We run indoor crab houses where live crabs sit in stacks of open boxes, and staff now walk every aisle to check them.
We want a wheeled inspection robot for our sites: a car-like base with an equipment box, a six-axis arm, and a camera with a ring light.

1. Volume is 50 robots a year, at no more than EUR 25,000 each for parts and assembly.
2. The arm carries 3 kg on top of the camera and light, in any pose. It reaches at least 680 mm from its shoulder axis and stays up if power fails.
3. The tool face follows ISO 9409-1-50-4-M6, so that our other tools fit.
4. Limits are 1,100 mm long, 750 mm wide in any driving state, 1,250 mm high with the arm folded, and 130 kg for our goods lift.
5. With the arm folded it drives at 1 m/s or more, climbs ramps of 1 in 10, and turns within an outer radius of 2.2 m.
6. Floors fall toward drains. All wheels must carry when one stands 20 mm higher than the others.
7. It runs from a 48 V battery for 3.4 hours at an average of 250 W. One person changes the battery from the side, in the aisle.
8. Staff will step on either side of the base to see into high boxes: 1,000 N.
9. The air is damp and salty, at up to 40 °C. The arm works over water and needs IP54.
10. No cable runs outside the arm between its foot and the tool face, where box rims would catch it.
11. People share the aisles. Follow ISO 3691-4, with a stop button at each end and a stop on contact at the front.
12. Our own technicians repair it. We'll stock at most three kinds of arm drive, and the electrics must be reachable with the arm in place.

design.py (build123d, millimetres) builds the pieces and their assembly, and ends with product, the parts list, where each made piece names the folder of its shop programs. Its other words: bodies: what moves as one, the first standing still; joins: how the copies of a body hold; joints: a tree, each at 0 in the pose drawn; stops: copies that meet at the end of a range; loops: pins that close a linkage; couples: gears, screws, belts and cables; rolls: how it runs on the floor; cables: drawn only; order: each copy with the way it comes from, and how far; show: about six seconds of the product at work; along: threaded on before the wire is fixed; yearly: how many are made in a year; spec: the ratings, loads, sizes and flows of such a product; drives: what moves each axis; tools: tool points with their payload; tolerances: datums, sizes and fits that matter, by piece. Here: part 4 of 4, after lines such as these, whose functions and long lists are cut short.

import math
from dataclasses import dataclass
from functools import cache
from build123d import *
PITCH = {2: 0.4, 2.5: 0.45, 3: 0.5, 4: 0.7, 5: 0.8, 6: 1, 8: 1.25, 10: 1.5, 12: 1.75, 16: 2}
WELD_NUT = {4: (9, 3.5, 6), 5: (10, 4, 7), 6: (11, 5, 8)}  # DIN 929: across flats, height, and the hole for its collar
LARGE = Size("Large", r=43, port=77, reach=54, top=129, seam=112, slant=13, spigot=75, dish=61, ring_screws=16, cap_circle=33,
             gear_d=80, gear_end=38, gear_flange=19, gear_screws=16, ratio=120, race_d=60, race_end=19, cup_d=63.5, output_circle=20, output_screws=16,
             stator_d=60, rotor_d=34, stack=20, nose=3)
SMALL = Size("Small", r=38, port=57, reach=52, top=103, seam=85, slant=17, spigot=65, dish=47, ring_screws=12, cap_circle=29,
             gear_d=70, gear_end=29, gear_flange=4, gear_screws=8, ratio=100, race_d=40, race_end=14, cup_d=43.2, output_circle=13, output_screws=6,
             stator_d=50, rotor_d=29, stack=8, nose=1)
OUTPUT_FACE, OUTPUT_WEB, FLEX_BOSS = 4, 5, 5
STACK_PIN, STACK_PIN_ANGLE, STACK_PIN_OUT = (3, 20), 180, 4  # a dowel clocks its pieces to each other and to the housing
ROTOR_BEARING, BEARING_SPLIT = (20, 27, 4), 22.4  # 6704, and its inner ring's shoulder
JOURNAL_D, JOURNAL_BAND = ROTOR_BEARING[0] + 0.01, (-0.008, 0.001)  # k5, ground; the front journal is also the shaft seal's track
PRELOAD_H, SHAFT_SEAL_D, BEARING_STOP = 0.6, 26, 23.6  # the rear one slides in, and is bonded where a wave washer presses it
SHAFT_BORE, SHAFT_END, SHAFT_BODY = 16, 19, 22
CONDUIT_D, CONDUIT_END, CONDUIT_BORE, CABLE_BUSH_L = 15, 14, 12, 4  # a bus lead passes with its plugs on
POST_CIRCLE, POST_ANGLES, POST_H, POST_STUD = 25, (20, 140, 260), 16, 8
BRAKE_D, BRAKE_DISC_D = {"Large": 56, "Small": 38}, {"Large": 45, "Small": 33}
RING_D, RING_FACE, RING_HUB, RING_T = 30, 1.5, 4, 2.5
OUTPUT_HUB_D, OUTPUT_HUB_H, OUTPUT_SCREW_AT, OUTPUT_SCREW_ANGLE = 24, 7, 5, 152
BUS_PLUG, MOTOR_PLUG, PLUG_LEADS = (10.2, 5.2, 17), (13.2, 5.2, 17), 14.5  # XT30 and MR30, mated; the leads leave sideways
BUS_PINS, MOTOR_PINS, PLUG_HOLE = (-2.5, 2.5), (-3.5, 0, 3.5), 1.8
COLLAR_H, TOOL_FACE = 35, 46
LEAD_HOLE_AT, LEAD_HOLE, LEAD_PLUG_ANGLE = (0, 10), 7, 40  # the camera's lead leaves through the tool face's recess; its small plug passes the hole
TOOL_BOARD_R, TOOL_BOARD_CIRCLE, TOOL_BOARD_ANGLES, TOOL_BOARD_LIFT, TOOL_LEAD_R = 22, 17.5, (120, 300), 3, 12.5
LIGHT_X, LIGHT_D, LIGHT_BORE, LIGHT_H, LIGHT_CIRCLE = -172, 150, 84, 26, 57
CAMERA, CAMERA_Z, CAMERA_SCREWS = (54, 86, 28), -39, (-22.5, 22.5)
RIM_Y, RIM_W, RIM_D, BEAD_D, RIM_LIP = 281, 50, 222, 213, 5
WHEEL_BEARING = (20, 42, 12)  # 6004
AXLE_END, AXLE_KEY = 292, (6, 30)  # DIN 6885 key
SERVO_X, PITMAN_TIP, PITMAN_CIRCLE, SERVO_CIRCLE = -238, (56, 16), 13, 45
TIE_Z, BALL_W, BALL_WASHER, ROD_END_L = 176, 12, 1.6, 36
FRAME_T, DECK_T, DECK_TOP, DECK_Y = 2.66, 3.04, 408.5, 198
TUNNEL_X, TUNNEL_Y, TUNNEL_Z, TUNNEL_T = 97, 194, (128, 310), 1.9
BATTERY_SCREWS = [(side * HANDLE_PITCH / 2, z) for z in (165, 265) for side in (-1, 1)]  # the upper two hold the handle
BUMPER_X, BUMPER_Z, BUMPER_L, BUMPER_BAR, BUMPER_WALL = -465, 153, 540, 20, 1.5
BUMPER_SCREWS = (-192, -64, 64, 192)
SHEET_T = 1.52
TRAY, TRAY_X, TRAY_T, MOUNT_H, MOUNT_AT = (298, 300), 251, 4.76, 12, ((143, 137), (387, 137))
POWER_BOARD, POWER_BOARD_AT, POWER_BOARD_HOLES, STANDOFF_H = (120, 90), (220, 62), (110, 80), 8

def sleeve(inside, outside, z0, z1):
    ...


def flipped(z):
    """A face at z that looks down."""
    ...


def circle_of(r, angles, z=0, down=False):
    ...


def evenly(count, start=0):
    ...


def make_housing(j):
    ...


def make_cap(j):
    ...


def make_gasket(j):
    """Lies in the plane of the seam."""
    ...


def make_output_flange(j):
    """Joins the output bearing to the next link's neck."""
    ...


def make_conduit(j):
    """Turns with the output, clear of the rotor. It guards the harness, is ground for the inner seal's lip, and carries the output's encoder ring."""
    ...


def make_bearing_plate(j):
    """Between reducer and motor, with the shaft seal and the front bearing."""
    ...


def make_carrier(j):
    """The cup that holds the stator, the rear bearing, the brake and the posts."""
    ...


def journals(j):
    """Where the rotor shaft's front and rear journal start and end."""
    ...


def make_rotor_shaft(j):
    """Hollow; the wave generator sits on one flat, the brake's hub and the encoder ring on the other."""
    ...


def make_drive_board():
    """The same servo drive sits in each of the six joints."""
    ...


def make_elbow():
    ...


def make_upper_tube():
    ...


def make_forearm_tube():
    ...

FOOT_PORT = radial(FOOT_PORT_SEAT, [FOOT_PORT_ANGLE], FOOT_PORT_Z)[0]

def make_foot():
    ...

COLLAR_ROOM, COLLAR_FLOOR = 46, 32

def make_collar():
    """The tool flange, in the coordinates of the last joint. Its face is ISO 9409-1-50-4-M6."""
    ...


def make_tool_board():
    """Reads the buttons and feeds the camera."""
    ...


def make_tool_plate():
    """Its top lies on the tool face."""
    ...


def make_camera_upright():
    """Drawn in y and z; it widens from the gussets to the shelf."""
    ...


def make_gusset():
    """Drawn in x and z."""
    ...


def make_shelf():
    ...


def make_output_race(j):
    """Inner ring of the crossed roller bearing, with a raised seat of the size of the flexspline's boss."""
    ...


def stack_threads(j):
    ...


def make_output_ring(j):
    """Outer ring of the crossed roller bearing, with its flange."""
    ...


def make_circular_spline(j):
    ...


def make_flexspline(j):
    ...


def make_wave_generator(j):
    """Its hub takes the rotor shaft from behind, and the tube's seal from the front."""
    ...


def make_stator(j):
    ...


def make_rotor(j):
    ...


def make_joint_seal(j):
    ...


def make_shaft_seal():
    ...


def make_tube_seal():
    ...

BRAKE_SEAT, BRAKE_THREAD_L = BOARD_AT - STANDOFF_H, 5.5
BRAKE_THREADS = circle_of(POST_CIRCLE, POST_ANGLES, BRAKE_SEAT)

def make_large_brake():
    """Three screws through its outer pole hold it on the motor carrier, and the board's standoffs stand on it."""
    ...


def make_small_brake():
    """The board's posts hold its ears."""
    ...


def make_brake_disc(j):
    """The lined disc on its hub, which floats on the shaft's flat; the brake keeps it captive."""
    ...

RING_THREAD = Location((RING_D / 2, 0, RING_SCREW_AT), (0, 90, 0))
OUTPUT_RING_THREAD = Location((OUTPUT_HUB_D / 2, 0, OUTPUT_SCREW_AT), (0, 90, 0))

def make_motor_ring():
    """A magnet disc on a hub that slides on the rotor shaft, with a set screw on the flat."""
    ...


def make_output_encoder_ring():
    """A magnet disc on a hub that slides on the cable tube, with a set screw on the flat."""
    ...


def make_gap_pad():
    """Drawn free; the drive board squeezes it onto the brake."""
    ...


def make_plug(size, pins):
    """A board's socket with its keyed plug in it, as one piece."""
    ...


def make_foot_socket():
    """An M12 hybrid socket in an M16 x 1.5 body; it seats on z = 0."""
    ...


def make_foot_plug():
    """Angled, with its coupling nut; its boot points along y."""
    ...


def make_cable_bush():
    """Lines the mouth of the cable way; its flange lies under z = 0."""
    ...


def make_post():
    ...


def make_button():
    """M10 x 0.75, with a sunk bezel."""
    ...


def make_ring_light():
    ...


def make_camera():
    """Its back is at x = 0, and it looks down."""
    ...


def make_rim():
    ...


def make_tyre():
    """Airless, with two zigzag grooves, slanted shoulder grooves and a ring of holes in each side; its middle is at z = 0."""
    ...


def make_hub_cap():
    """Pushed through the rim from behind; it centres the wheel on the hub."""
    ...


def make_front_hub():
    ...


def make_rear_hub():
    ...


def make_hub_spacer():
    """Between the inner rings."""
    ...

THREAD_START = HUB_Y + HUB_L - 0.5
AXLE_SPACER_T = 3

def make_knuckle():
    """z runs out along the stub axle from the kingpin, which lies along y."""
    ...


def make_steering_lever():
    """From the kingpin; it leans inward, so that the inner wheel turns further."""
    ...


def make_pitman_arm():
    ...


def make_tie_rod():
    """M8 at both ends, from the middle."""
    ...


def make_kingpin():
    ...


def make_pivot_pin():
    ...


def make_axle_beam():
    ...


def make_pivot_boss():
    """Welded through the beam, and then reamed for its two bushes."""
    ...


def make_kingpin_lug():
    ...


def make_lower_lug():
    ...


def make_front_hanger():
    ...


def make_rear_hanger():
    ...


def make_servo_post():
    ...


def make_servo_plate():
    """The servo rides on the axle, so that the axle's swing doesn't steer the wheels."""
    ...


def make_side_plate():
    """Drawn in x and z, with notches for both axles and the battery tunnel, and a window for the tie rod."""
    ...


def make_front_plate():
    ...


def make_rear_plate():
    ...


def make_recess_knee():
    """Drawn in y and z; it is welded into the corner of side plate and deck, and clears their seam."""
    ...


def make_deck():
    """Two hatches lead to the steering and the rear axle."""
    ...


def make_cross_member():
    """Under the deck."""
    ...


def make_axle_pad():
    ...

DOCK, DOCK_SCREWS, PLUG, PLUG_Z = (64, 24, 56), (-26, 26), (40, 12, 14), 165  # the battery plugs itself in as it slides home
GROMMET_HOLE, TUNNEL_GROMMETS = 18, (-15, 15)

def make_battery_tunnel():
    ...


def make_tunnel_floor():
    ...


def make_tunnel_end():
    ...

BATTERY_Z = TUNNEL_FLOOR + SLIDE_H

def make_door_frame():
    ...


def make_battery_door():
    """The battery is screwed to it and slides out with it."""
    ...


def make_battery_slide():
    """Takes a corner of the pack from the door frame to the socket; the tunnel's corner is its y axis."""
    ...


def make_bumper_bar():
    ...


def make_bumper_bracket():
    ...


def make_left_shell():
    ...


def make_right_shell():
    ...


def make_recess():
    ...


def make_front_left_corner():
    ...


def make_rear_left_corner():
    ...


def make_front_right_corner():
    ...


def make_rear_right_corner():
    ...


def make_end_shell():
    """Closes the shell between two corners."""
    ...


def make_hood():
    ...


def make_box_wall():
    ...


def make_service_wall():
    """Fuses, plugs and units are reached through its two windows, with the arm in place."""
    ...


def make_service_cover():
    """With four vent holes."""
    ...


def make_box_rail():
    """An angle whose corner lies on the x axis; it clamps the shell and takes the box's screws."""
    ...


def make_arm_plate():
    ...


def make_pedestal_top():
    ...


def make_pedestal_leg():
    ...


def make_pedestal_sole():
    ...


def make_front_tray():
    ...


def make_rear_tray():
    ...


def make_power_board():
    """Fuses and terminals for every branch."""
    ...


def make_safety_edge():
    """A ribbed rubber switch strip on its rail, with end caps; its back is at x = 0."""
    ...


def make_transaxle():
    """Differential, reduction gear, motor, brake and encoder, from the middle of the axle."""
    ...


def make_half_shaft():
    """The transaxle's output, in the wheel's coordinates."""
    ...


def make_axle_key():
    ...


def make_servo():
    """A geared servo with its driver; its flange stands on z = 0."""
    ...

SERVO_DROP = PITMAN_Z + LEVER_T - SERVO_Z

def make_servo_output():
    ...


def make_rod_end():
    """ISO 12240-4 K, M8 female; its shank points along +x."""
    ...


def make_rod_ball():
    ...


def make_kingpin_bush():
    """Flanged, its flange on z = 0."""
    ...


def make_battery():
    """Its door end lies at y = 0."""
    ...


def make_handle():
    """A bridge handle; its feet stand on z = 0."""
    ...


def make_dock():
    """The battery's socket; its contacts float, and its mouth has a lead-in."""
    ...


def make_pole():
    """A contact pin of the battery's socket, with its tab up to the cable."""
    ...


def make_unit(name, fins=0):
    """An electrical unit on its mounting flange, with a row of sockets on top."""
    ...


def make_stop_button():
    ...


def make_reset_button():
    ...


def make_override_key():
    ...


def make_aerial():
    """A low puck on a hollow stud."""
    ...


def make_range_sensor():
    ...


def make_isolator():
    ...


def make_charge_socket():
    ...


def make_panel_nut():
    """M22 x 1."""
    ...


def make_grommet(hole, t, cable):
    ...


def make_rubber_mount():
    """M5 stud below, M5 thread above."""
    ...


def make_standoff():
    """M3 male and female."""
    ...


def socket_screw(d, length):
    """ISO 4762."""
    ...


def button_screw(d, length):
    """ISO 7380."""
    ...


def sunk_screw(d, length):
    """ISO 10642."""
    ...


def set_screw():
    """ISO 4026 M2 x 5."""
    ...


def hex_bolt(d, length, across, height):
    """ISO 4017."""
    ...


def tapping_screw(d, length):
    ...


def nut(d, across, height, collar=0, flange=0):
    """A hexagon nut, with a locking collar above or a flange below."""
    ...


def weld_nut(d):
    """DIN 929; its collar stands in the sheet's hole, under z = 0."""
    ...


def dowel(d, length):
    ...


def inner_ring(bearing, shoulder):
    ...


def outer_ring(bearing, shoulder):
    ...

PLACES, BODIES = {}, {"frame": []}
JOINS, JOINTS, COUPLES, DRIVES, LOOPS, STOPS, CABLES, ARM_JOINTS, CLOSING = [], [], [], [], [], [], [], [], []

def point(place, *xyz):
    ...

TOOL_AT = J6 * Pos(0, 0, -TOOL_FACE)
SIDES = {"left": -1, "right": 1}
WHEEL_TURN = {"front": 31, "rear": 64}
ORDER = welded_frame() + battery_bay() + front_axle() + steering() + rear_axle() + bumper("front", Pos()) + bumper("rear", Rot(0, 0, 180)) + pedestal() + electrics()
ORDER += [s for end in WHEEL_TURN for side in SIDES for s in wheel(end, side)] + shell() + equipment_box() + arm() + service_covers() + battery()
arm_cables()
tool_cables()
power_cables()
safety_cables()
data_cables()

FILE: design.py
# ---------------------------------------------------------------- The pieces

BLUE, WHITE, BLACK, SATIN = "#1f3283 paint", "#e9ece2 paint", "black paint", "aluminium"
LARGE_REDUCER, SMALL_REDUCER = "flat strain wave reducer, size 25, 120:1", "flat strain wave reducer, size 17, 100:1"
LARGE_BEARING, SMALL_BEARING = "crossed roller bearing 19 x 80, sealed, with flange, 150 N m tilting", "crossed roller bearing 19 x 70, sealed, with flange, 60 N m tilting"
LARGE_MOTOR, SMALL_MOTOR = [f"frameless brushless motor {size}, 48 V, {torque}, with thermistor" for size, torque in (("60 x 20", "0.8 N m at 8.5 A"), ("50 x 8", "0.27 N m at 3.5 A"))]
LARGE_BRAKE, SMALL_BRAKE = [f"spring-applied friction brake {BRAKE_D[size]}, {torque} N m, 48 V, 2 W to hold and 16 W to lift" for size, torque in (("Large", 1.2), ("Small", 0.25))]
ROTOR_BEARING_NAME, ROD_END = "thin-section ball bearing 6704-ZZ C3, 20 x 27 x 4", "rod end ISO 12240-4 K M8"
DRAWER_SOCKET = "floating drawer socket 60 V 60 A, three poles"
SERVO = "geared servo actuator 48 V 100 W, 20 N m, with encoder and CAN driver"
TRANSAXLE = "transaxle with brushless motor 48 V 500 W, 20:1 gearbox, differential, encoder and 6 N m brake with hand release"


def made(material, finish, **more):
    return {"material": material, "finish": finish, **more}


def bought(name, finish=None, grams=None, **more):
    return {key: value for key, value in {"bought": name, "finish": finish, "grams": grams, **more}.items() if value}


def inside(d, places, depth, pitch=None):
    return [{"male": False, "d": d, "pitch": pitch or PITCH[d], "from": point(p, 0, 0, 0), "to": point(p, 0, 0, -depth)} for p in places]


def outside(d, z0, z1, pitch=None):
    return {"male": True, "d": d, "pitch": pitch or PITCH[d], "from": [0, 0, z0], "to": [0, 0, z1]}


def weld_nut_entry(d, grams):
    height = WELD_NUT[d][1]
    return bought(f"weld nut DIN 929 M{d}", "steel", grams, material="mild steel S235", threads=inside(d, [Pos(0, 0, height)], height + 0.7))


PIECES = {
    "Large housing": made("aluminium A356", BLUE),
    "Large cap": made("aluminium 6061-T6", SATIN),
    "Large cap gasket": made("rubber EPDM", "black rubber"),
    "Large output flange": made("aluminium 6061-T6", SATIN),
    "Large cable tube": made("alloy steel 42CrMo4", "blackened steel"),
    "Large bearing plate": made("aluminium 6061-T6", SATIN),
    "Large motor carrier": made("aluminium 6061-T6", SATIN),
    "Large rotor shaft": made("alloy steel 42CrMo4", "blackened steel"),
    "Large output bearing inner ring": bought(LARGE_BEARING, "steel", 280),
    "Large output bearing outer ring": bought(LARGE_BEARING, "steel", 275, threads=inside(2.5, stack_threads(LARGE), 4)),
    "Large circular spline": bought(LARGE_REDUCER, "steel", 95),
    "Large flexspline": bought(LARGE_REDUCER, "steel", 80, threads=inside(4, circle_of(LARGE.output_circle, evenly(LARGE.output_screws), LARGE.race_end + FLEX_BOSS), FLEX_BOSS)),
    "Large wave generator": bought(LARGE_REDUCER, "steel", 110),
    "Large stator": bought(LARGE_MOTOR, "copper", 290),
    "Large rotor": bought(LARGE_MOTOR, "blackened steel", 80),
    "Large joint seal": bought("lip seal 75 x 81 x 3", "black rubber", 2, material="rubber NBR"),
    "Large brake": bought(LARGE_BRAKE, "blackened steel", 160, threads=inside(3, BRAKE_THREADS, BRAKE_THREAD_L)),
    "Large brake disc": bought(LARGE_BRAKE, "steel", 22),
    "Small housing": made("aluminium A356", BLUE),
    "Small cap": made("aluminium 6061-T6", SATIN),
    "Small cap gasket": made("rubber EPDM", "black rubber"),
    "Small output flange": made("aluminium 6061-T6", SATIN),
    "Small cable tube": made("alloy steel 42CrMo4", "blackened steel"),
    "Small bearing plate": made("aluminium 6061-T6", SATIN),
    "Small motor carrier": made("aluminium 6061-T6", SATIN),
    "Small rotor shaft": made("alloy steel 42CrMo4", "blackened steel"),
    "Small output bearing inner ring": bought(SMALL_BEARING, "steel", 80),
    "Small output bearing outer ring": bought(SMALL_BEARING, "steel", 165, threads=inside(2.5, stack_threads(SMALL), 4)),
    "Small circular spline": bought(SMALL_REDUCER, "steel", 125),
    "Small flexspline": bought(SMALL_REDUCER, "steel", 37, threads=inside(4, circle_of(SMALL.output_circle, evenly(SMALL.output_screws), SMALL.race_end + FLEX_BOSS), FLEX_BOSS)),
    "Small wave generator": bought(SMALL_REDUCER, "steel", 50),
    "Small stator": bought(SMALL_MOTOR, "copper", 105),
    "Small rotor": bought(SMALL_MOTOR, "blackened steel", 17),
    "Small joint seal": bought("lip seal 65 x 71 x 3", "black rubber", 2, material="rubber NBR"),
    "Small brake": bought(SMALL_BRAKE, "blackened steel", 60),
    "Small brake disc": bought(SMALL_BRAKE, "steel", 14),
    "Shaft seal": bought("lip seal 20 x 26 x 3", "black rubber", 1, material="rubber NBR"),
    "Tube seal": bought("lip seal 15 x 21 x 3", "black rubber", 1, material="rubber NBR"),
    "Bearing 6704 inner ring": bought(ROTOR_BEARING_NAME, "steel", 2.5, material="bearing steel 100Cr6"),
    "Bearing 6704 outer ring": bought(ROTOR_BEARING_NAME, "steel", 3.5, material="bearing steel 100Cr6"),
    "Cable bush": bought("flanged cable bush 12 x 14 x 4", "black plastic", 0.4, material="PA6"),
    "Wave washer": bought("wave spring washer for a 27 bearing, free height 1.5, 40 N", "blackened steel", 0.3),
    "Motor encoder ring": bought("nonius magnet disc 30 x 16 on a hub 19, 17 bit", "dark grey plastic", 8, threads=inside(2, [RING_THREAD], RING_D / 2 - SHAFT_END / 2)),
    "Output encoder ring": bought("nonius magnet disc 30 on a hub 14, 18 bit", "dark grey plastic", 12, threads=inside(2, [OUTPUT_RING_THREAD], (OUTPUT_HUB_D - CONDUIT_END) / 2)),
    "Bus connector": bought("XT30 board socket and plug, 15 A, 30 A peak", "#e8c020 plastic", 2),
    "Motor connector": bought("MR30 board socket and plug, three poles, 15 A, 30 A peak", "#e8c020 plastic", 3),
    "Board post": bought("hexagon spacer M3 x 16, male and female", "brass", 3, threads=[*inside(3, [Pos(0, 0, POST_H)], 7), outside(3, 0, -POST_STUD)]),
    "Thermal pad": bought("thermal gap pad 10 x 24 x 7.5, 6 W/mK, insulating, adhesive on one face", "grey rubber", 5.5, material="silicone"),
    "Drive board": made("FR4", "green plastic"),
    "Tool board": made("FR4", "green plastic"),
    "Tool board spacer": bought("spacer 3.2 x 5 x 3", "brass", 0.3),
    "Foot": made("aluminium 6061-T6", SATIN, threads=inside(16, [FOOT_PORT], 7, 1.5)),
    "Foot socket": bought("M12 hybrid socket, two poles 63 V 16 A and CAN", "nickel", 25, threads=[outside(16, 0, -11, 1.5), outside(12, 5, 16, 1)]),
    "Foot plug": bought("M12 hybrid angled plug, two poles 63 V 16 A and CAN", "black plastic", 30, threads=inside(12, [Pos(0, 0, 16)], 9, 1)),
    "Upper arm tube": made("aluminium 6061-T6", SATIN),
    "Elbow": made("aluminium A356", BLUE),
    "Forearm tube": made("aluminium 6061-T6", SATIN),
    "Tool collar": made("aluminium 6061-T6", SATIN),
    "Green button": bought("push button M10, 24 V, green, with potted leads and SH plug", "#2f8f4a plastic", 6, threads=[outside(10, -1.5, -13, 0.75)]),
    "Blue button": bought("push button M10, 24 V, blue, with potted leads and SH plug", "#1670b8 plastic", 6, threads=[outside(10, -1.5, -13, 0.75)]),
    "Tool lead seal": bought("split rubber bush 3 x 7 x 8", "black rubber", 0.3, material="rubber EPDM"),
    "Tool plate": made("aluminium 6061-T6", SATIN),
    "Camera upright": made("aluminium 5052-H32", SATIN),
    "Gusset": made("aluminium 5052-H32", SATIN),
    "Shelf": made("aluminium 5052-H32", SATIN),
    "Camera": bought("wireless colour camera with lens and light output, 24 V 3 W", "aluminium", 190, threads=inside(4, [Location((0, y, 0), (0, 90, 0)) for y in CAMERA_SCREWS], 8)),
    "Ring light": bought("LED ring light 150, 24 V 12 W", BLACK, 430, threads=inside(3, circle_of(LIGHT_CIRCLE, (90, 180, 270)), 8)),
    "Deck": made("mild steel S235", BLACK),
    "Cross member": made("mild steel S235", BLACK),
    "Side plate": made("mild steel S235", BLACK),
    "Front plate": made("mild steel S235", BLACK),
    "Rear plate": made("mild steel S235", BLACK),
    "Recess knee": made("mild steel S235", BLACK),
    "Servo plate": made("mild steel S235", BLACK),
    "Battery tunnel": made("mild steel S235", BLACK),
    "Tunnel floor": made("mild steel S235", BLACK),
    "Tunnel end": made("mild steel S235", BLACK),
    "Door frame": made("mild steel S235", BLACK),
    "Axle beam": made("mild steel S235", BLACK),
    "Kingpin lug": made("mild steel S235", BLACK),
    "Lower lug": made("mild steel S235", BLACK),
    "Pivot boss": made("mild steel S235", BLACK),
    "Servo post": made("mild steel S235", BLACK),
    "Front hanger": made("mild steel S235", BLACK),
    "Rear hanger": made("mild steel S235", BLACK),
    "Axle pad": made("mild steel S235", BLACK),
    "Battery door": made("mild steel S235", BLACK),
    "Bumper bar": made("mild steel S235", BLACK),
    "Bumper bracket": made("mild steel S235", BLACK),
    "Pedestal top": made("mild steel S235", BLACK),
    "Pedestal leg": made("mild steel S235", BLACK),
    "Pedestal sole": made("mild steel S235", BLACK),
    "Steering lever": made("mild steel S235", BLACK),
    "Knuckle": made("structural steel S355", BLACK),
    "Pitman arm": made("mild steel S235", "zinc steel"),
    "Tie rod": made("steel C45", "zinc steel"),
    "Kingpin": made("alloy steel 42CrMo4", "zinc steel"),
    "Pivot pin": made("alloy steel 42CrMo4", "zinc steel"),
    "Kingpin bush": bought("flanged plain bearing 16 x 18 x 12", "bronze", 9, material="phosphor bronze"),
    "Rod end": bought(ROD_END, "blackened steel", 36, threads=inside(8, [Location((ROD_END_L, 0, 0), (0, 90, 0))], 17)),
    "Rod end ball": bought(ROD_END, "chrome", 10),
    "Steering servo": bought(SERVO, "dark grey paint", 1300),
    "Steering servo output": bought(SERVO, "steel", 200, threads=inside(5, circle_of(PITMAN_CIRCLE, evenly(4, 45), SERVO_DROP, down=True), 11)),
    "Front hub": made("steel C45", "zinc steel"),
    "Rear hub": made("steel C45", "zinc steel"),
    "Hub spacer": made("mild steel S235", "zinc steel"),
    "Bearing 6004 inner ring": bought("BEARING 6004"),
    "Bearing 6004 outer ring": bought("BEARING 6004"),
    "Transaxle": bought(TRANSAXLE, "dark grey paint", 7600),
    "Half shaft": bought(TRANSAXLE, "steel", 440, threads=[outside(16, THREAD_START - RIM_Y, AXLE_END - RIM_Y)]),
    "Axle spacer": bought("spacer ring 20.1 x 26 x 3", "zinc steel", 5),
    "Axle key": bought("parallel key DIN 6885 A 6 x 6 x 30", "steel", 8),
    "Rim": made("aluminium A356", BLACK),
    "Tyre": bought("airless tyre 310 x 62", "black rubber", 2000, material="rubber NR"),
    "Hub cap": made("aluminium 6061-T6", "chrome"),
    "Wheel nut": bought("flange nut DIN 6923 M10", "zinc steel", 12, threads=inside(10, [Pos(0, 0, 10)], 10)),
    "Battery": bought("LiFePO4 battery 48 V 24 Ah of 16 x 4 cells 32700, with protection board, thermistor, 40 A fuse, one-way charge port with 10 A fuse, and drawer plug", "#2a4f9a plastic", 11900,
                      threads=inside(6, [Location((x, 0, z - BATTERY_Z), (-90, 0, 0)) for x, z in BATTERY_SCREWS], 12)),
    "Battery handle": bought("bridge handle 132, for M6", "black plastic", 65, material="PA6-GF30"),
    "Battery slide": made("acetal (POM)", "white plastic"),
    "Battery contact": bought(DRAWER_SOCKET, "brass", 8, material="brass C260"),
    "Battery socket": bought(DRAWER_SOCKET, "black plastic", 70, threads=inside(4, [Pos(x, 0) * flipped(0) for x in DOCK_SCREWS], 12)),
    "Tray grommet": bought("split membrane grommet 18 for a 5 panel, grips 4 to 9", "black rubber", 2, material="rubber EPDM"),
    "Battery grommet": bought("split membrane grommet 18 for a 2 panel, grips 4 to 9", "black rubber", 2, material="rubber EPDM"),
    "Hood grommet": bought("split membrane grommet 18 for a 1.5 panel, grips 4 to 9", "black rubber", 2, material="rubber EPDM"),
    "Bumper grommet": bought("grommet 10", "black rubber", 1, material="rubber EPDM"),
    "Bumper sleeve": bought("spacer 5.3 x 8 x 20", "zinc steel", 4),
    "Safety edge": bought("safety edge switch 540 on its rail, 24 V", "black rubber", 650, threads=inside(5, [Location((0, y, 0), (0, 90, 0)) for y in BUMPER_SCREWS], 12)),
    "Left shell": made("steel DC01", WHITE),
    "Right shell": made("steel DC01", WHITE),
    "End shell": made("steel DC01", WHITE),
    "Side recess": made("ASA", "black plastic"),
    "Front left corner": made("ASA", "black plastic"),
    "Front right corner": made("ASA", "black plastic"),
    "Rear left corner": made("ASA", "black plastic"),
    "Rear right corner": made("ASA", "black plastic"),
    "Hood": made("steel DC01", WHITE),
    "Box wall": made("steel DC01", WHITE),
    "Service wall": made("steel DC01", WHITE),
    "Service cover": made("steel DC01", WHITE),
    "Box rail": made("aluminium 6063-T6", SATIN),
    "Arm plate": made("aluminium 6061-T6", SATIN),
    "Front tray": made("aluminium 5052-H32", SATIN),
    "Rear tray": made("aluminium 5052-H32", SATIN),
    "Power board": made("FR4", "green plastic"),
    "Rubber mount": bought("rubber mount 18 x 12, M5", "black rubber", 9, threads=[*inside(5, [Pos(0, 0, MOUNT_H)], 7), outside(5, 0, -8)]),
    "Standoff": bought("hexagon spacer M3 x 8, male and female", "brass", 1.5, threads=[*inside(3, [Pos(0, 0, STANDOFF_H)], 6), outside(3, 0, -4.5)]),
    "Computer": bought("fanless computer 24 V 35 W with CAN", "dark grey paint", 1100),
    "Router": bought("wireless router 24 V 6 W with two aerial sockets", "black paint", 230),
    "Inertial unit": bought("inertial unit 5 V, USB", "#c0281e paint", 35),
    "Arm controller": bought("DC arm controller 48 V 400 W, 1,000 W peak, with current limit, brake chopper, safe stop input, safe position output and safety-rated monitor of joint ranges and zones", "aluminium", 1500),
    "Converter": bought("DC converter 48 V to 24 V 240 W", "aluminium", 320),
    "Safety relay": bought("configurable two-channel safety relay 24 V with speed monitor and delayed contacts", "#e8c020 plastic", 210),
    "Wheel driver": bought("brushless motor driver 48 V 30 A with brake output, encoder output and safe torque off", "blue paint", 560),
    "Contactor": bought("DC contactor 48 V 100 A, 24 V coil, with mirror contact", "black plastic", 190),
    "Stop button": bought("emergency stop switch 22 mm, two contacts, 24 V", "#c0281e plastic", 45, threads=[outside(22, 0, -SHEET_T - 10, 1)]),
    "Reset button": bought("push button 22 mm, blue, 24 V", "#1670b8 plastic", 30, threads=[outside(22, 0, -SHEET_T - 10, 1)]),
    "Override key": bought("key switch 22 mm with spring return, two contacts, 24 V", "nickel", 60, threads=[outside(22, 0, -SHEET_T - 10, 1)]),
    "Aerial": bought("puck aerial 2.4 and 5 GHz on a hollow stud", "black plastic", 45, threads=[outside(22, 0, -SHEET_T - 10, 1)]),
    "Range sensor": bought("ultrasonic safety sensor 24 V 1 W, 2.5 m", "black plastic", 45, threads=[outside(22, 0, -FRAME_T - 10, 1)]),
    "Isolator": bought("battery isolator switch 48 V 100 A", "#c0281e plastic", 90, threads=[outside(22, 0, -FRAME_T - 10, 1)]),
    "Charge socket": bought("charging socket 58 V 10 A with interlock contact and cap", "black plastic", 30, threads=[outside(22, 0, -FRAME_T - 10, 1)]),
    "Panel nut": bought("panel nut M22 x 1", "nickel", 8, threads=inside(22, [Pos(0, 0, 5)], 5, 1)),
    "Screw M3x6": bought("ISO4762 M3x6"),
    "Screw M3x8": bought("ISO4762 M3x8"),
    "Screw M3x10": bought("ISO4762 M3x10"),
    "Screw M3x16": bought("ISO4762 M3x16"),
    "Screw M3x25": bought("ISO4762 M3x25"),
    "Screw M3x40": bought("ISO4762 M3x40"),
    "Screw M4x10": bought("ISO4762 M4x10"),
    "Screw M4x20": bought("ISO4762 M4x20"),
    "Screw M4x25": bought("ISO4762 M4x25"),
    "Screw M5x20": bought("ISO4762 M5x20"),
    "Screw M5x30": bought("ISO4762 M5x30"),
    "Screw M6x12": bought("ISO4762 M6x12"),
    "Screw M6x16": bought("ISO4762 M6x16"),
    "Screw M6x20": bought("ISO4762 M6x20"),
    "Screw M6x25": bought("ISO4762 M6x25"),
    "Screw M8x20": bought("ISO4762 M8x20"),
    "Screw M8x25": bought("ISO4762 M8x25"),
    "Cap screw M3x12": bought("ISO7380 M3x12", "stainless steel"),
    "Cap screw M3x25": bought("ISO7380 M3x25", "stainless steel"),
    "Cover screw M4x8": bought("ISO7380 M4x8"),
    "Cover screw M4x10": bought("ISO7380 M4x10"),
    "Cover screw M5x10": bought("ISO7380 M5x10"),
    "Cover screw M5x16": bought("ISO7380 M5x16"),
    "Cover screw M6x12": bought("ISO7380 M6x12"),
    "Tool screw M6x16": bought("ISO7380 M6x16"),
    "Slide screw": bought("ISO7380 M4x12"),
    "Spare screw": bought("ISO7380 M4x12"),
    "Wheel stud": bought("ISO7380 M10x30"),
    "Box screw": bought("ISO7380 M4x8", "blackened steel"),
    "Ring screw": bought("ISO10642 M3x10", "blackened steel"),
    "Cartridge screw": bought("ISO10642 M2.5x16"),
    "Set screw M2x5": bought("ISO4026 M2x5"),
    "Tapping screw": bought("TAPPING 4.2x13"),
    "Bolt M6x16": bought("ISO4017 M6x16"),
    "Weld nut M4": weld_nut_entry(4, 1.5),
    "Weld nut M5": weld_nut_entry(5, 2),
    "Weld nut M6": weld_nut_entry(6, 3),
    "Lock nut M6": bought("ISO7040 M6"),
    "Lock nut M12": bought("ISO7040 M12"),
    "Lock nut M16": bought("ISO7040 M16"),
    "Thin nut M4": bought("ISO4035 M4"),
    "Thin nut M8": bought("ISO4035 M8"),
    "Washer M12": bought("ISO7089 M12"),

    "Washer M16": bought("ISO7089 M16"),
    "Dowel 6x16": bought("ISO2338 6x16"),
    "Dowel 6x12": bought("ISO2338 6x12"),
    "Dowel 3x20": bought("ISO2338 3x20"),
    "Washer M8": bought("ISO7089 M8"),
}
for piece, entry in PIECES.items():
    if "bought" not in entry:
        entry["folder"] = piece.lower().replace(" ", "_")


def copies(piece, shape):
    return [place * shape for place in PLACES[piece]]


if __name__ == "__main__":
    assembly = Compound(children=[
        *copies("Large housing", make_housing(LARGE)),  # Large housing
        *copies("Large cap", make_cap(LARGE)),  # Large cap
        *copies("Large cap gasket", make_gasket(LARGE)),  # Large cap gasket
        *copies("Large output flange", make_output_flange(LARGE)),  # Large output flange
        *copies("Large cable tube", make_conduit(LARGE)),  # Large cable tube
        *copies("Large bearing plate", make_bearing_plate(LARGE)),  # Large bearing plate
        *copies("Large motor carrier", make_carrier(LARGE)),  # Large motor carrier
        *copies("Large rotor shaft", make_rotor_shaft(LARGE)),  # Large rotor shaft
        *copies("Large output bearing inner ring", make_output_race(LARGE)),  # Large output bearing inner ring
        *copies("Large output bearing outer ring", make_output_ring(LARGE)),  # Large output bearing outer ring
        *copies("Large circular spline", make_circular_spline(LARGE)),  # Large circular spline
        *copies("Large flexspline", make_flexspline(LARGE)),  # Large flexspline
        *copies("Large wave generator", make_wave_generator(LARGE)),  # Large wave generator
        *copies("Large stator", make_stator(LARGE)),  # Large stator
        *copies("Large rotor", make_rotor(LARGE)),  # Large rotor
        *copies("Large joint seal", make_joint_seal(LARGE)),  # Large joint seal
        *copies("Large brake", make_large_brake()),  # Large brake
        *copies("Large brake disc", make_brake_disc(LARGE)),  # Large brake disc
        *copies("Small housing", make_housing(SMALL)),  # Small housing
        *copies("Small cap", make_cap(SMALL)),  # Small cap
        *copies("Small cap gasket", make_gasket(SMALL)),  # Small cap gasket
        *copies("Small output flange", make_output_flange(SMALL)),  # Small output flange
        *copies("Small cable tube", make_conduit(SMALL)),  # Small cable tube
        *copies("Small bearing plate", make_bearing_plate(SMALL)),  # Small bearing plate
        *copies("Small motor carrier", make_carrier(SMALL)),  # Small motor carrier
        *copies("Small rotor shaft", make_rotor_shaft(SMALL)),  # Small rotor shaft
        *copies("Small output bearing inner ring", make_output_race(SMALL)),  # Small output bearing inner ring
        *copies("Small output bearing outer ring", make_output_ring(SMALL)),  # Small output bearing outer ring
        *copies("Small circular spline", make_circular_spline(SMALL)),  # Small circular spline
        *copies("Small flexspline", make_flexspline(SMALL)),  # Small flexspline
        *copies("Small wave generator", make_wave_generator(SMALL)),  # Small wave generator
        *copies("Small stator", make_stator(SMALL)),  # Small stator
        *copies("Small rotor", make_rotor(SMALL)),  # Small rotor
        *copies("Small joint seal", make_joint_seal(SMALL)),  # Small joint seal
        *copies("Small brake", make_small_brake()),  # Small brake
        *copies("Small brake disc", make_brake_disc(SMALL)),  # Small brake disc
        *copies("Shaft seal", make_shaft_seal()),  # Shaft seal
        *copies("Tube seal", make_tube_seal()),  # Tube seal
        *copies("Bearing 6704 inner ring", inner_ring(ROTOR_BEARING, BEARING_SPLIT)),  # Bearing 6704 inner ring
        *copies("Bearing 6704 outer ring", outer_ring(ROTOR_BEARING, BEARING_SPLIT)),  # Bearing 6704 outer ring
        *copies("Cable bush", make_cable_bush()),  # Cable bush
        *copies("Wave washer", sleeve(BEARING_STOP + 0.2, ROTOR_BEARING[1] - 0.4, 0, PRELOAD_H)),  # Wave washer
        *copies("Motor encoder ring", make_motor_ring()),  # Motor encoder ring
        *copies("Output encoder ring", make_output_encoder_ring()),  # Output encoder ring
        *copies("Bus connector", make_plug(BUS_PLUG, BUS_PINS)),  # Bus connector
        *copies("Motor connector", make_plug(MOTOR_PLUG, MOTOR_PINS)),  # Motor connector
        *copies("Board post", make_post()),  # Board post
        *copies("Thermal pad", make_gap_pad()),  # Thermal pad
        *copies("Drive board", make_drive_board()),  # Drive board
        *copies("Tool board", make_tool_board()),  # Tool board
        *copies("Tool board spacer", sleeve(3.2, 5, 0, TOOL_BOARD_LIFT)),  # Tool board spacer
        *copies("Foot", make_foot()),  # Foot
        *copies("Foot socket", make_foot_socket()),  # Foot socket
        *copies("Foot plug", make_foot_plug()),  # Foot plug
        *copies("Upper arm tube", make_upper_tube()),  # Upper arm tube
        *copies("Elbow", make_elbow()),  # Elbow
        *copies("Forearm tube", make_forearm_tube()),  # Forearm tube
        *copies("Tool collar", make_collar()),  # Tool collar
        *copies("Green button", make_button()),  # Green button
        *copies("Blue button", make_button()),  # Blue button
        *copies("Tool lead seal", sleeve(3, LEAD_HOLE + 0.3, 0, TOOL_FACE - 6 - COLLAR_FLOOR)),  # Tool lead seal
        *copies("Tool plate", make_tool_plate()),  # Tool plate
        *copies("Camera upright", make_camera_upright()),  # Camera upright
        *copies("Gusset", make_gusset()),  # Gusset
        *copies("Shelf", make_shelf()),  # Shelf
        *copies("Camera", make_camera()),  # Camera
        *copies("Ring light", make_ring_light()),  # Ring light
        *copies("Deck", make_deck()),  # Deck
        *copies("Cross member", make_cross_member()),  # Cross member
        *copies("Side plate", make_side_plate()),  # Side plate
        *copies("Front plate", make_front_plate()),  # Front plate
        *copies("Rear plate", make_rear_plate()),  # Rear plate
        *copies("Recess knee", make_recess_knee()),  # Recess knee
        *copies("Servo plate", make_servo_plate()),  # Servo plate
        *copies("Battery tunnel", make_battery_tunnel()),  # Battery tunnel
        *copies("Tunnel floor", make_tunnel_floor()),  # Tunnel floor
        *copies("Tunnel end", make_tunnel_end()),  # Tunnel end
        *copies("Door frame", make_door_frame()),  # Door frame
        *copies("Axle beam", make_axle_beam()),  # Axle beam
        *copies("Kingpin lug", make_kingpin_lug()),  # Kingpin lug
        *copies("Lower lug", make_lower_lug()),  # Lower lug
        *copies("Pivot boss", make_pivot_boss()),  # Pivot boss
        *copies("Servo post", make_servo_post()),  # Servo post
        *copies("Front hanger", make_front_hanger()),  # Front hanger
        *copies("Rear hanger", make_rear_hanger()),  # Rear hanger
        *copies("Axle pad", make_axle_pad()),  # Axle pad
        *copies("Battery door", make_battery_door()),  # Battery door
        *copies("Bumper bar", make_bumper_bar()),  # Bumper bar
        *copies("Bumper bracket", make_bumper_bracket()),  # Bumper bracket
        *copies("Pedestal top", make_pedestal_top()),  # Pedestal top
        *copies("Pedestal leg", make_pedestal_leg()),  # Pedestal leg
        *copies("Pedestal sole", make_pedestal_sole()),  # Pedestal sole
        *copies("Steering lever", make_steering_lever()),  # Steering lever
        *copies("Knuckle", make_knuckle()),  # Knuckle
        *copies("Pitman arm", make_pitman_arm()),  # Pitman arm
        *copies("Tie rod", make_tie_rod()),  # Tie rod
        *copies("Kingpin", make_kingpin()),  # Kingpin
        *copies("Pivot pin", make_pivot_pin()),  # Pivot pin
        *copies("Kingpin bush", make_kingpin_bush()),  # Kingpin bush
        *copies("Rod end", make_rod_end()),  # Rod end
        *copies("Rod end ball", make_rod_ball()),  # Rod end ball
        *copies("Steering servo", make_servo()),  # Steering servo
        *copies("Steering servo output", make_servo_output()),  # Steering servo output
        *copies("Front hub", make_front_hub()),  # Front hub
        *copies("Rear hub", make_rear_hub()),  # Rear hub
        *copies("Hub spacer", make_hub_spacer()),  # Hub spacer
        *copies("Bearing 6004 inner ring", inner_ring(WHEEL_BEARING, 27)),  # Bearing 6004 inner ring
        *copies("Bearing 6004 outer ring", outer_ring(WHEEL_BEARING, 27)),  # Bearing 6004 outer ring
        *copies("Transaxle", make_transaxle()),  # Transaxle
        *copies("Half shaft", make_half_shaft()),  # Half shaft
        *copies("Axle spacer", sleeve(WHEEL_BEARING[0] + 0.1, 26, 0, AXLE_SPACER_T)),  # Axle spacer
        *copies("Axle key", make_axle_key()),  # Axle key
        *copies("Rim", make_rim()),  # Rim
        *copies("Tyre", make_tyre()),  # Tyre
        *copies("Hub cap", make_hub_cap()),  # Hub cap
        *copies("Wheel nut", nut(10, 15, 10, flange=22)),  # Wheel nut
        *copies("Battery", make_battery()),  # Battery
        *copies("Battery handle", make_handle()),  # Battery handle
        *copies("Battery slide", make_battery_slide()),  # Battery slide
        *copies("Battery contact", make_pole()),  # Battery contact
        *copies("Battery socket", make_dock()),  # Battery socket
        *copies("Tray grommet", make_grommet(GROMMET_HOLE, TRAY_T, 9)),  # Tray grommet
        *copies("Battery grommet", make_grommet(GROMMET_HOLE, TUNNEL_T, 9)),  # Battery grommet
        *copies("Hood grommet", make_grommet(GROMMET_HOLE, SHEET_T, 7)),  # Hood grommet
        *copies("Bumper grommet", make_grommet(10, FRAME_T, 4)),  # Bumper grommet
        *copies("Bumper sleeve", sleeve(5.3, 8, 0, BUMPER_BAR)),  # Bumper sleeve
        *copies("Safety edge", make_safety_edge()),  # Safety edge
        *copies("Left shell", make_left_shell()),  # Left shell
        *copies("Right shell", make_right_shell()),  # Right shell
        *copies("End shell", make_end_shell()),  # End shell
        *copies("Side recess", make_recess()),  # Side recess
        *copies("Front left corner", make_front_left_corner()),  # Front left corner
        *copies("Front right corner", make_front_right_corner()),  # Front right corner
        *copies("Rear left corner", make_rear_left_corner()),  # Rear left corner
        *copies("Rear right corner", make_rear_right_corner()),  # Rear right corner
        *copies("Hood", make_hood()),  # Hood
        *copies("Box wall", make_box_wall()),  # Box wall
        *copies("Service wall", make_service_wall()),  # Service wall
        *copies("Service cover", make_service_cover()),  # Service cover
        *copies("Box rail", make_box_rail()),  # Box rail
        *copies("Arm plate", make_arm_plate()),  # Arm plate
        *copies("Front tray", make_front_tray()),  # Front tray
        *copies("Rear tray", make_rear_tray()),  # Rear tray
        *copies("Power board", make_power_board()),  # Power board
        *copies("Rubber mount", make_rubber_mount()),  # Rubber mount
        *copies("Standoff", make_standoff()),  # Standoff
        *copies("Computer", make_unit("Computer", 9)),  # Computer
        *copies("Router", make_unit("Router")),  # Router
        *copies("Inertial unit", make_unit("Inertial unit")),  # Inertial unit
        *copies("Arm controller", make_unit("Arm controller", 13)),  # Arm controller
        *copies("Converter", make_unit("Converter", 7)),  # Converter
        *copies("Safety relay", make_unit("Safety relay")),  # Safety relay
        *copies("Wheel driver", make_unit("Wheel driver", 9)),  # Wheel driver
        *copies("Contactor", make_unit("Contactor")),  # Contactor
        *copies("Stop button", make_stop_button()),  # Stop button
        *copies("Reset button", make_reset_button()),  # Reset button
        *copies("Override key", make_override_key()),  # Override key
        *copies("Aerial", make_aerial()),  # Aerial
        *copies("Range sensor", make_range_sensor()),  # Range sensor
        *copies("Isolator", make_isolator()),  # Isolator
        *copies("Charge socket", make_charge_socket()),  # Charge socket
        *copies("Panel nut", make_panel_nut()),  # Panel nut
        *copies("Screw M3x6", socket_screw(3, 6)),  # Screw M3x6
        *copies("Screw M3x8", socket_screw(3, 8)),  # Screw M3x8
        *copies("Screw M3x10", socket_screw(3, 10)),  # Screw M3x10
        *copies("Screw M3x16", socket_screw(3, 16)),  # Screw M3x16
        *copies("Screw M3x25", socket_screw(3, 25)),  # Screw M3x25
        *copies("Screw M3x40", socket_screw(3, 40)),  # Screw M3x40
        *copies("Screw M4x10", socket_screw(4, 10)),  # Screw M4x10
        *copies("Screw M4x20", socket_screw(4, 20)),  # Screw M4x20
        *copies("Screw M4x25", socket_screw(4, 25)),  # Screw M4x25
        *copies("Screw M5x20", socket_screw(5, 20)),  # Screw M5x20
        *copies("Screw M5x30", socket_screw(5, 30)),  # Screw M5x30
        *copies("Screw M6x12", socket_screw(6, 12)),  # Screw M6x12
        *copies("Screw M6x16", socket_screw(6, 16)),  # Screw M6x16
        *copies("Screw M6x20", socket_screw(6, 20)),  # Screw M6x20
        *copies("Screw M6x25", socket_screw(6, 25)),  # Screw M6x25
        *copies("Screw M8x20", socket_screw(8, 20)),  # Screw M8x20
        *copies("Screw M8x25", socket_screw(8, 25)),  # Screw M8x25
        *copies("Cap screw M3x12", button_screw(3, 12)),  # Cap screw M3x12
        *copies("Cap screw M3x25", button_screw(3, 25)),  # Cap screw M3x25
        *copies("Cover screw M4x8", button_screw(4, 8)),  # Cover screw M4x8
        *copies("Cover screw M4x10", button_screw(4, 10)),  # Cover screw M4x10
        *copies("Cover screw M5x10", button_screw(5, 10)),  # Cover screw M5x10
        *copies("Cover screw M5x16", button_screw(5, 16)),  # Cover screw M5x16
        *copies("Cover screw M6x12", button_screw(6, 12)),  # Cover screw M6x12
        *copies("Tool screw M6x16", button_screw(6, 16)),  # Tool screw M6x16
        *copies("Slide screw", button_screw(4, 12)),  # Slide screw
        *copies("Spare screw", button_screw(4, 12)),  # Spare screw
        *copies("Wheel stud", button_screw(10, 30)),  # Wheel stud
        *copies("Box screw", button_screw(4, 8)),  # Box screw
        *copies("Ring screw", sunk_screw(3, 10)),  # Ring screw
        *copies("Cartridge screw", sunk_screw(2.5, 16)),  # Cartridge screw
        *copies("Set screw M2x5", set_screw()),  # Set screw M2x5
        *copies("Tapping screw", tapping_screw(4.2, 13)),  # Tapping screw
        *copies("Bolt M6x16", hex_bolt(6, 16, 10, 4)),  # Bolt M6x16
        *copies("Weld nut M4", weld_nut(4)),  # Weld nut M4
        *copies("Weld nut M5", weld_nut(5)),  # Weld nut M5
        *copies("Weld nut M6", weld_nut(6)),  # Weld nut M6
        *copies("Lock nut M6", nut(6, 10, 5.2, 1.8)),  # Lock nut M6
        *copies("Lock nut M12", nut(12, 18, 10.8, 3.6)),  # Lock nut M12
        *copies("Lock nut M16", nut(16, 24, 14.8, 4.8)),  # Lock nut M16
        *copies("Thin nut M4", nut(4, 7, 2.2)),  # Thin nut M4
        *copies("Thin nut M8", nut(8, 13, 4)),  # Thin nut M8
        *copies("Washer M12", sleeve(13, 24, 0, 2.5)),  # Washer M12
        *copies("Washer M16", sleeve(17, 30, 0, 3)),  # Washer M16
        *copies("Dowel 6x16", dowel(6, 16)),  # Dowel 6x16
        *copies("Dowel 6x12", dowel(6, 12)),  # Dowel 6x12
        *copies("Dowel 3x20", dowel(*STACK_PIN)),  # Dowel 3x20
        *copies("Washer M8", sleeve(8.4, 16, 0, BALL_WASHER)),  # Washer M8
    ])

product = {
    "name": "Wheeled inspection robot with a six-axis arm",
    "yearly": 50,
    "pieces": PIECES,
    "tolerances": {f"{j.name} rotor shaft": {"features": [{"at": [0, JOURNAL_D / 2, sum(span) / 2], "size": list(JOURNAL_BAND), "ra": 0.4} for span in journals(j)]}
                   for j in (LARGE, SMALL)},
    "bodies": BODIES,
    "joins": JOINS,
    "joints": JOINTS,
    "stops": STOPS,
    "loops": LOOPS,
    "couples": COUPLES,
    "drives": DRIVES,
    "rolls": {"along": [-1, 0, 0], "wheels": [[f"{end} {side} wheel", f"Tyre-{k + 1}"] for k, (end, side) in enumerate((e, s) for e in WHEEL_TURN for s in SIDES)]},
    # The 3 kg come on top of the camera head.
    "tools": [{"on": "Tool collar-1", "at": point(TOOL_AT, 0, 0, 0), "payload_kg": 3}],
    # Rails
    #   48 V, 34 A: battery (40 A fuse), drawer socket, isolator, power board. It feeds the converter (7.5 A fuse).
    #   Charge, 58 V, 10 A: from the charge socket to the battery's own one-way port. It charges with the isolator off, and feeds nothing else.
    #   48 V switched, 30 A: behind two contactors in series. Wheel driver (20 A fuse), arm controller (20 A), steering servo (5 A).
    #     The first contactor closes, and the bar must stay dead. The power board's relay then charges the drives (5 mF) through a 10 ohm PTC and a 2 A fuse.
    #     If the bar shows over 35 V after 0.5 s, the second contactor closes; if not, the first drops again. Either way the relay opens within 1 s, and at every stop.
    #   24 V, 10 A: the converter. Computer, router, safety relay, range sensors and the contactors' coils. 5 V, 0.5 A: the computer's USB, to the inertial unit.
    #   Arm bus, 48 V and CAN: from the arm controller through the foot's socket and the six drive boards to the tool board. Cores of 1.5 mm2 and XT30 plugs bear
    #     15 A, and 30 A for seconds; the controller holds the bus to 8.3 A on average and 21 A at the peak. The last lead, of 0.75 mm2 to the tool board, carries 0.7 A.
    #     Its chopper takes braking energy from 60 V. Each drive board has a DC link of 106 uF and a suppressor, and every regulator on the bus bears 100 V.
    #   Tool, 24 V, 0.8 A: the tool board's converter, through the tool face's recess to the camera, and on to the ring light.
    # Drivers and inputs
    #   Each joint's motor (13 A peak, MR30 plug), thermistor and brake: its own drive board, which also reads both encoder rings.
    #     A large brake holds 144 N m at its joint: 1.8 times the 78 N m of the shoulder with 3 kg at full reach.
    #   The arm controller's safety-rated monitor halts the arm and closes its brakes before a joint leaves its range or a link meets the box.
    #   Transaxle: the wheel driver, by one motor cable and one for brake and encoder. Steering servo: its own driver, on the computer's CAN.
    #   Green and blue button: the tool board. Camera and operator: by radio, through an aerial in each end of the box and its coaxial lead to the router.
    #   A stop button at each end (ISO 3691-4): the safety relay. It tells arm controller and wheel driver to halt, and half a second later drops both contactors;
    #     all brakes close. It starts again only on the reset button, and only if both mirror contacts showed open.
    #   Both safety edges and the charge socket's interlock: the safety relay. It takes the torque off the wheels and closes their brake at once, and halts the arm; the camera stays on.
    #     While the override key is held, which is done from beside the robot, it may back off a pressed edge at 0.1 m/s. Without power, the transaxle's lever frees the wheels.
    #   Range sensors at both ends, the wheel driver's encoder output and the arm controller's two-channel safe position output: the safety relay's speed monitor.
    #     Unless the arm is stowed, that is braked within 5 degrees of the drawn pose, the limit is 0.1 m/s. With 3 kg at full reach to the side (0.9 m/s2)
    #     and 0.1 s of delay the robot then stops in 16 mm, within the edge's 20.
    #     Stowed and with 1.5 m clear ahead it may run at 1.3 m/s, from which it stops in 0.6 m with the sensors' delay.
    #     It runs backward only while the rear sensors see 0.5 m clear, also on the key, and always at up to 0.1 m/s, so that it stops within the rear edge's 20 too.
    "cables": CABLES,
    "order": ORDER,
    "show": [
        {"move": {"roll": 300}, "seconds": 0.8},
        {"move": {"base": 90, "shoulder": 70, "elbow": -45, "wrist 1": 25}, "seconds": 1.3},
        {"move": {"wrist 2": 25, "wrist 3": 60}, "seconds": 0.7},
        {"move": {"shoulder": 115, "elbow": -25, "wrist 1": 90, "wrist 2": 0, "wrist 3": -30}, "seconds": 1.2},
        {"move": {"base": 0, "shoulder": 0, "elbow": 0, "wrist 1": 0, "wrist 3": 0, "steer": -30}, "seconds": 1.5},
        {"move": {"steer": 30, "roll": 500}, "seconds": 1},
    ],
    # A person may step on a side recess.
    "spec": {"grams": 121000, "volts": 48, "watts": 250, "run_hours": 3.4,
             "loads": [{"on": "Side recess-1", "newtons": 1000, "way": [0, 0, -1], "at": [0, -248, 383.5]}]},
}
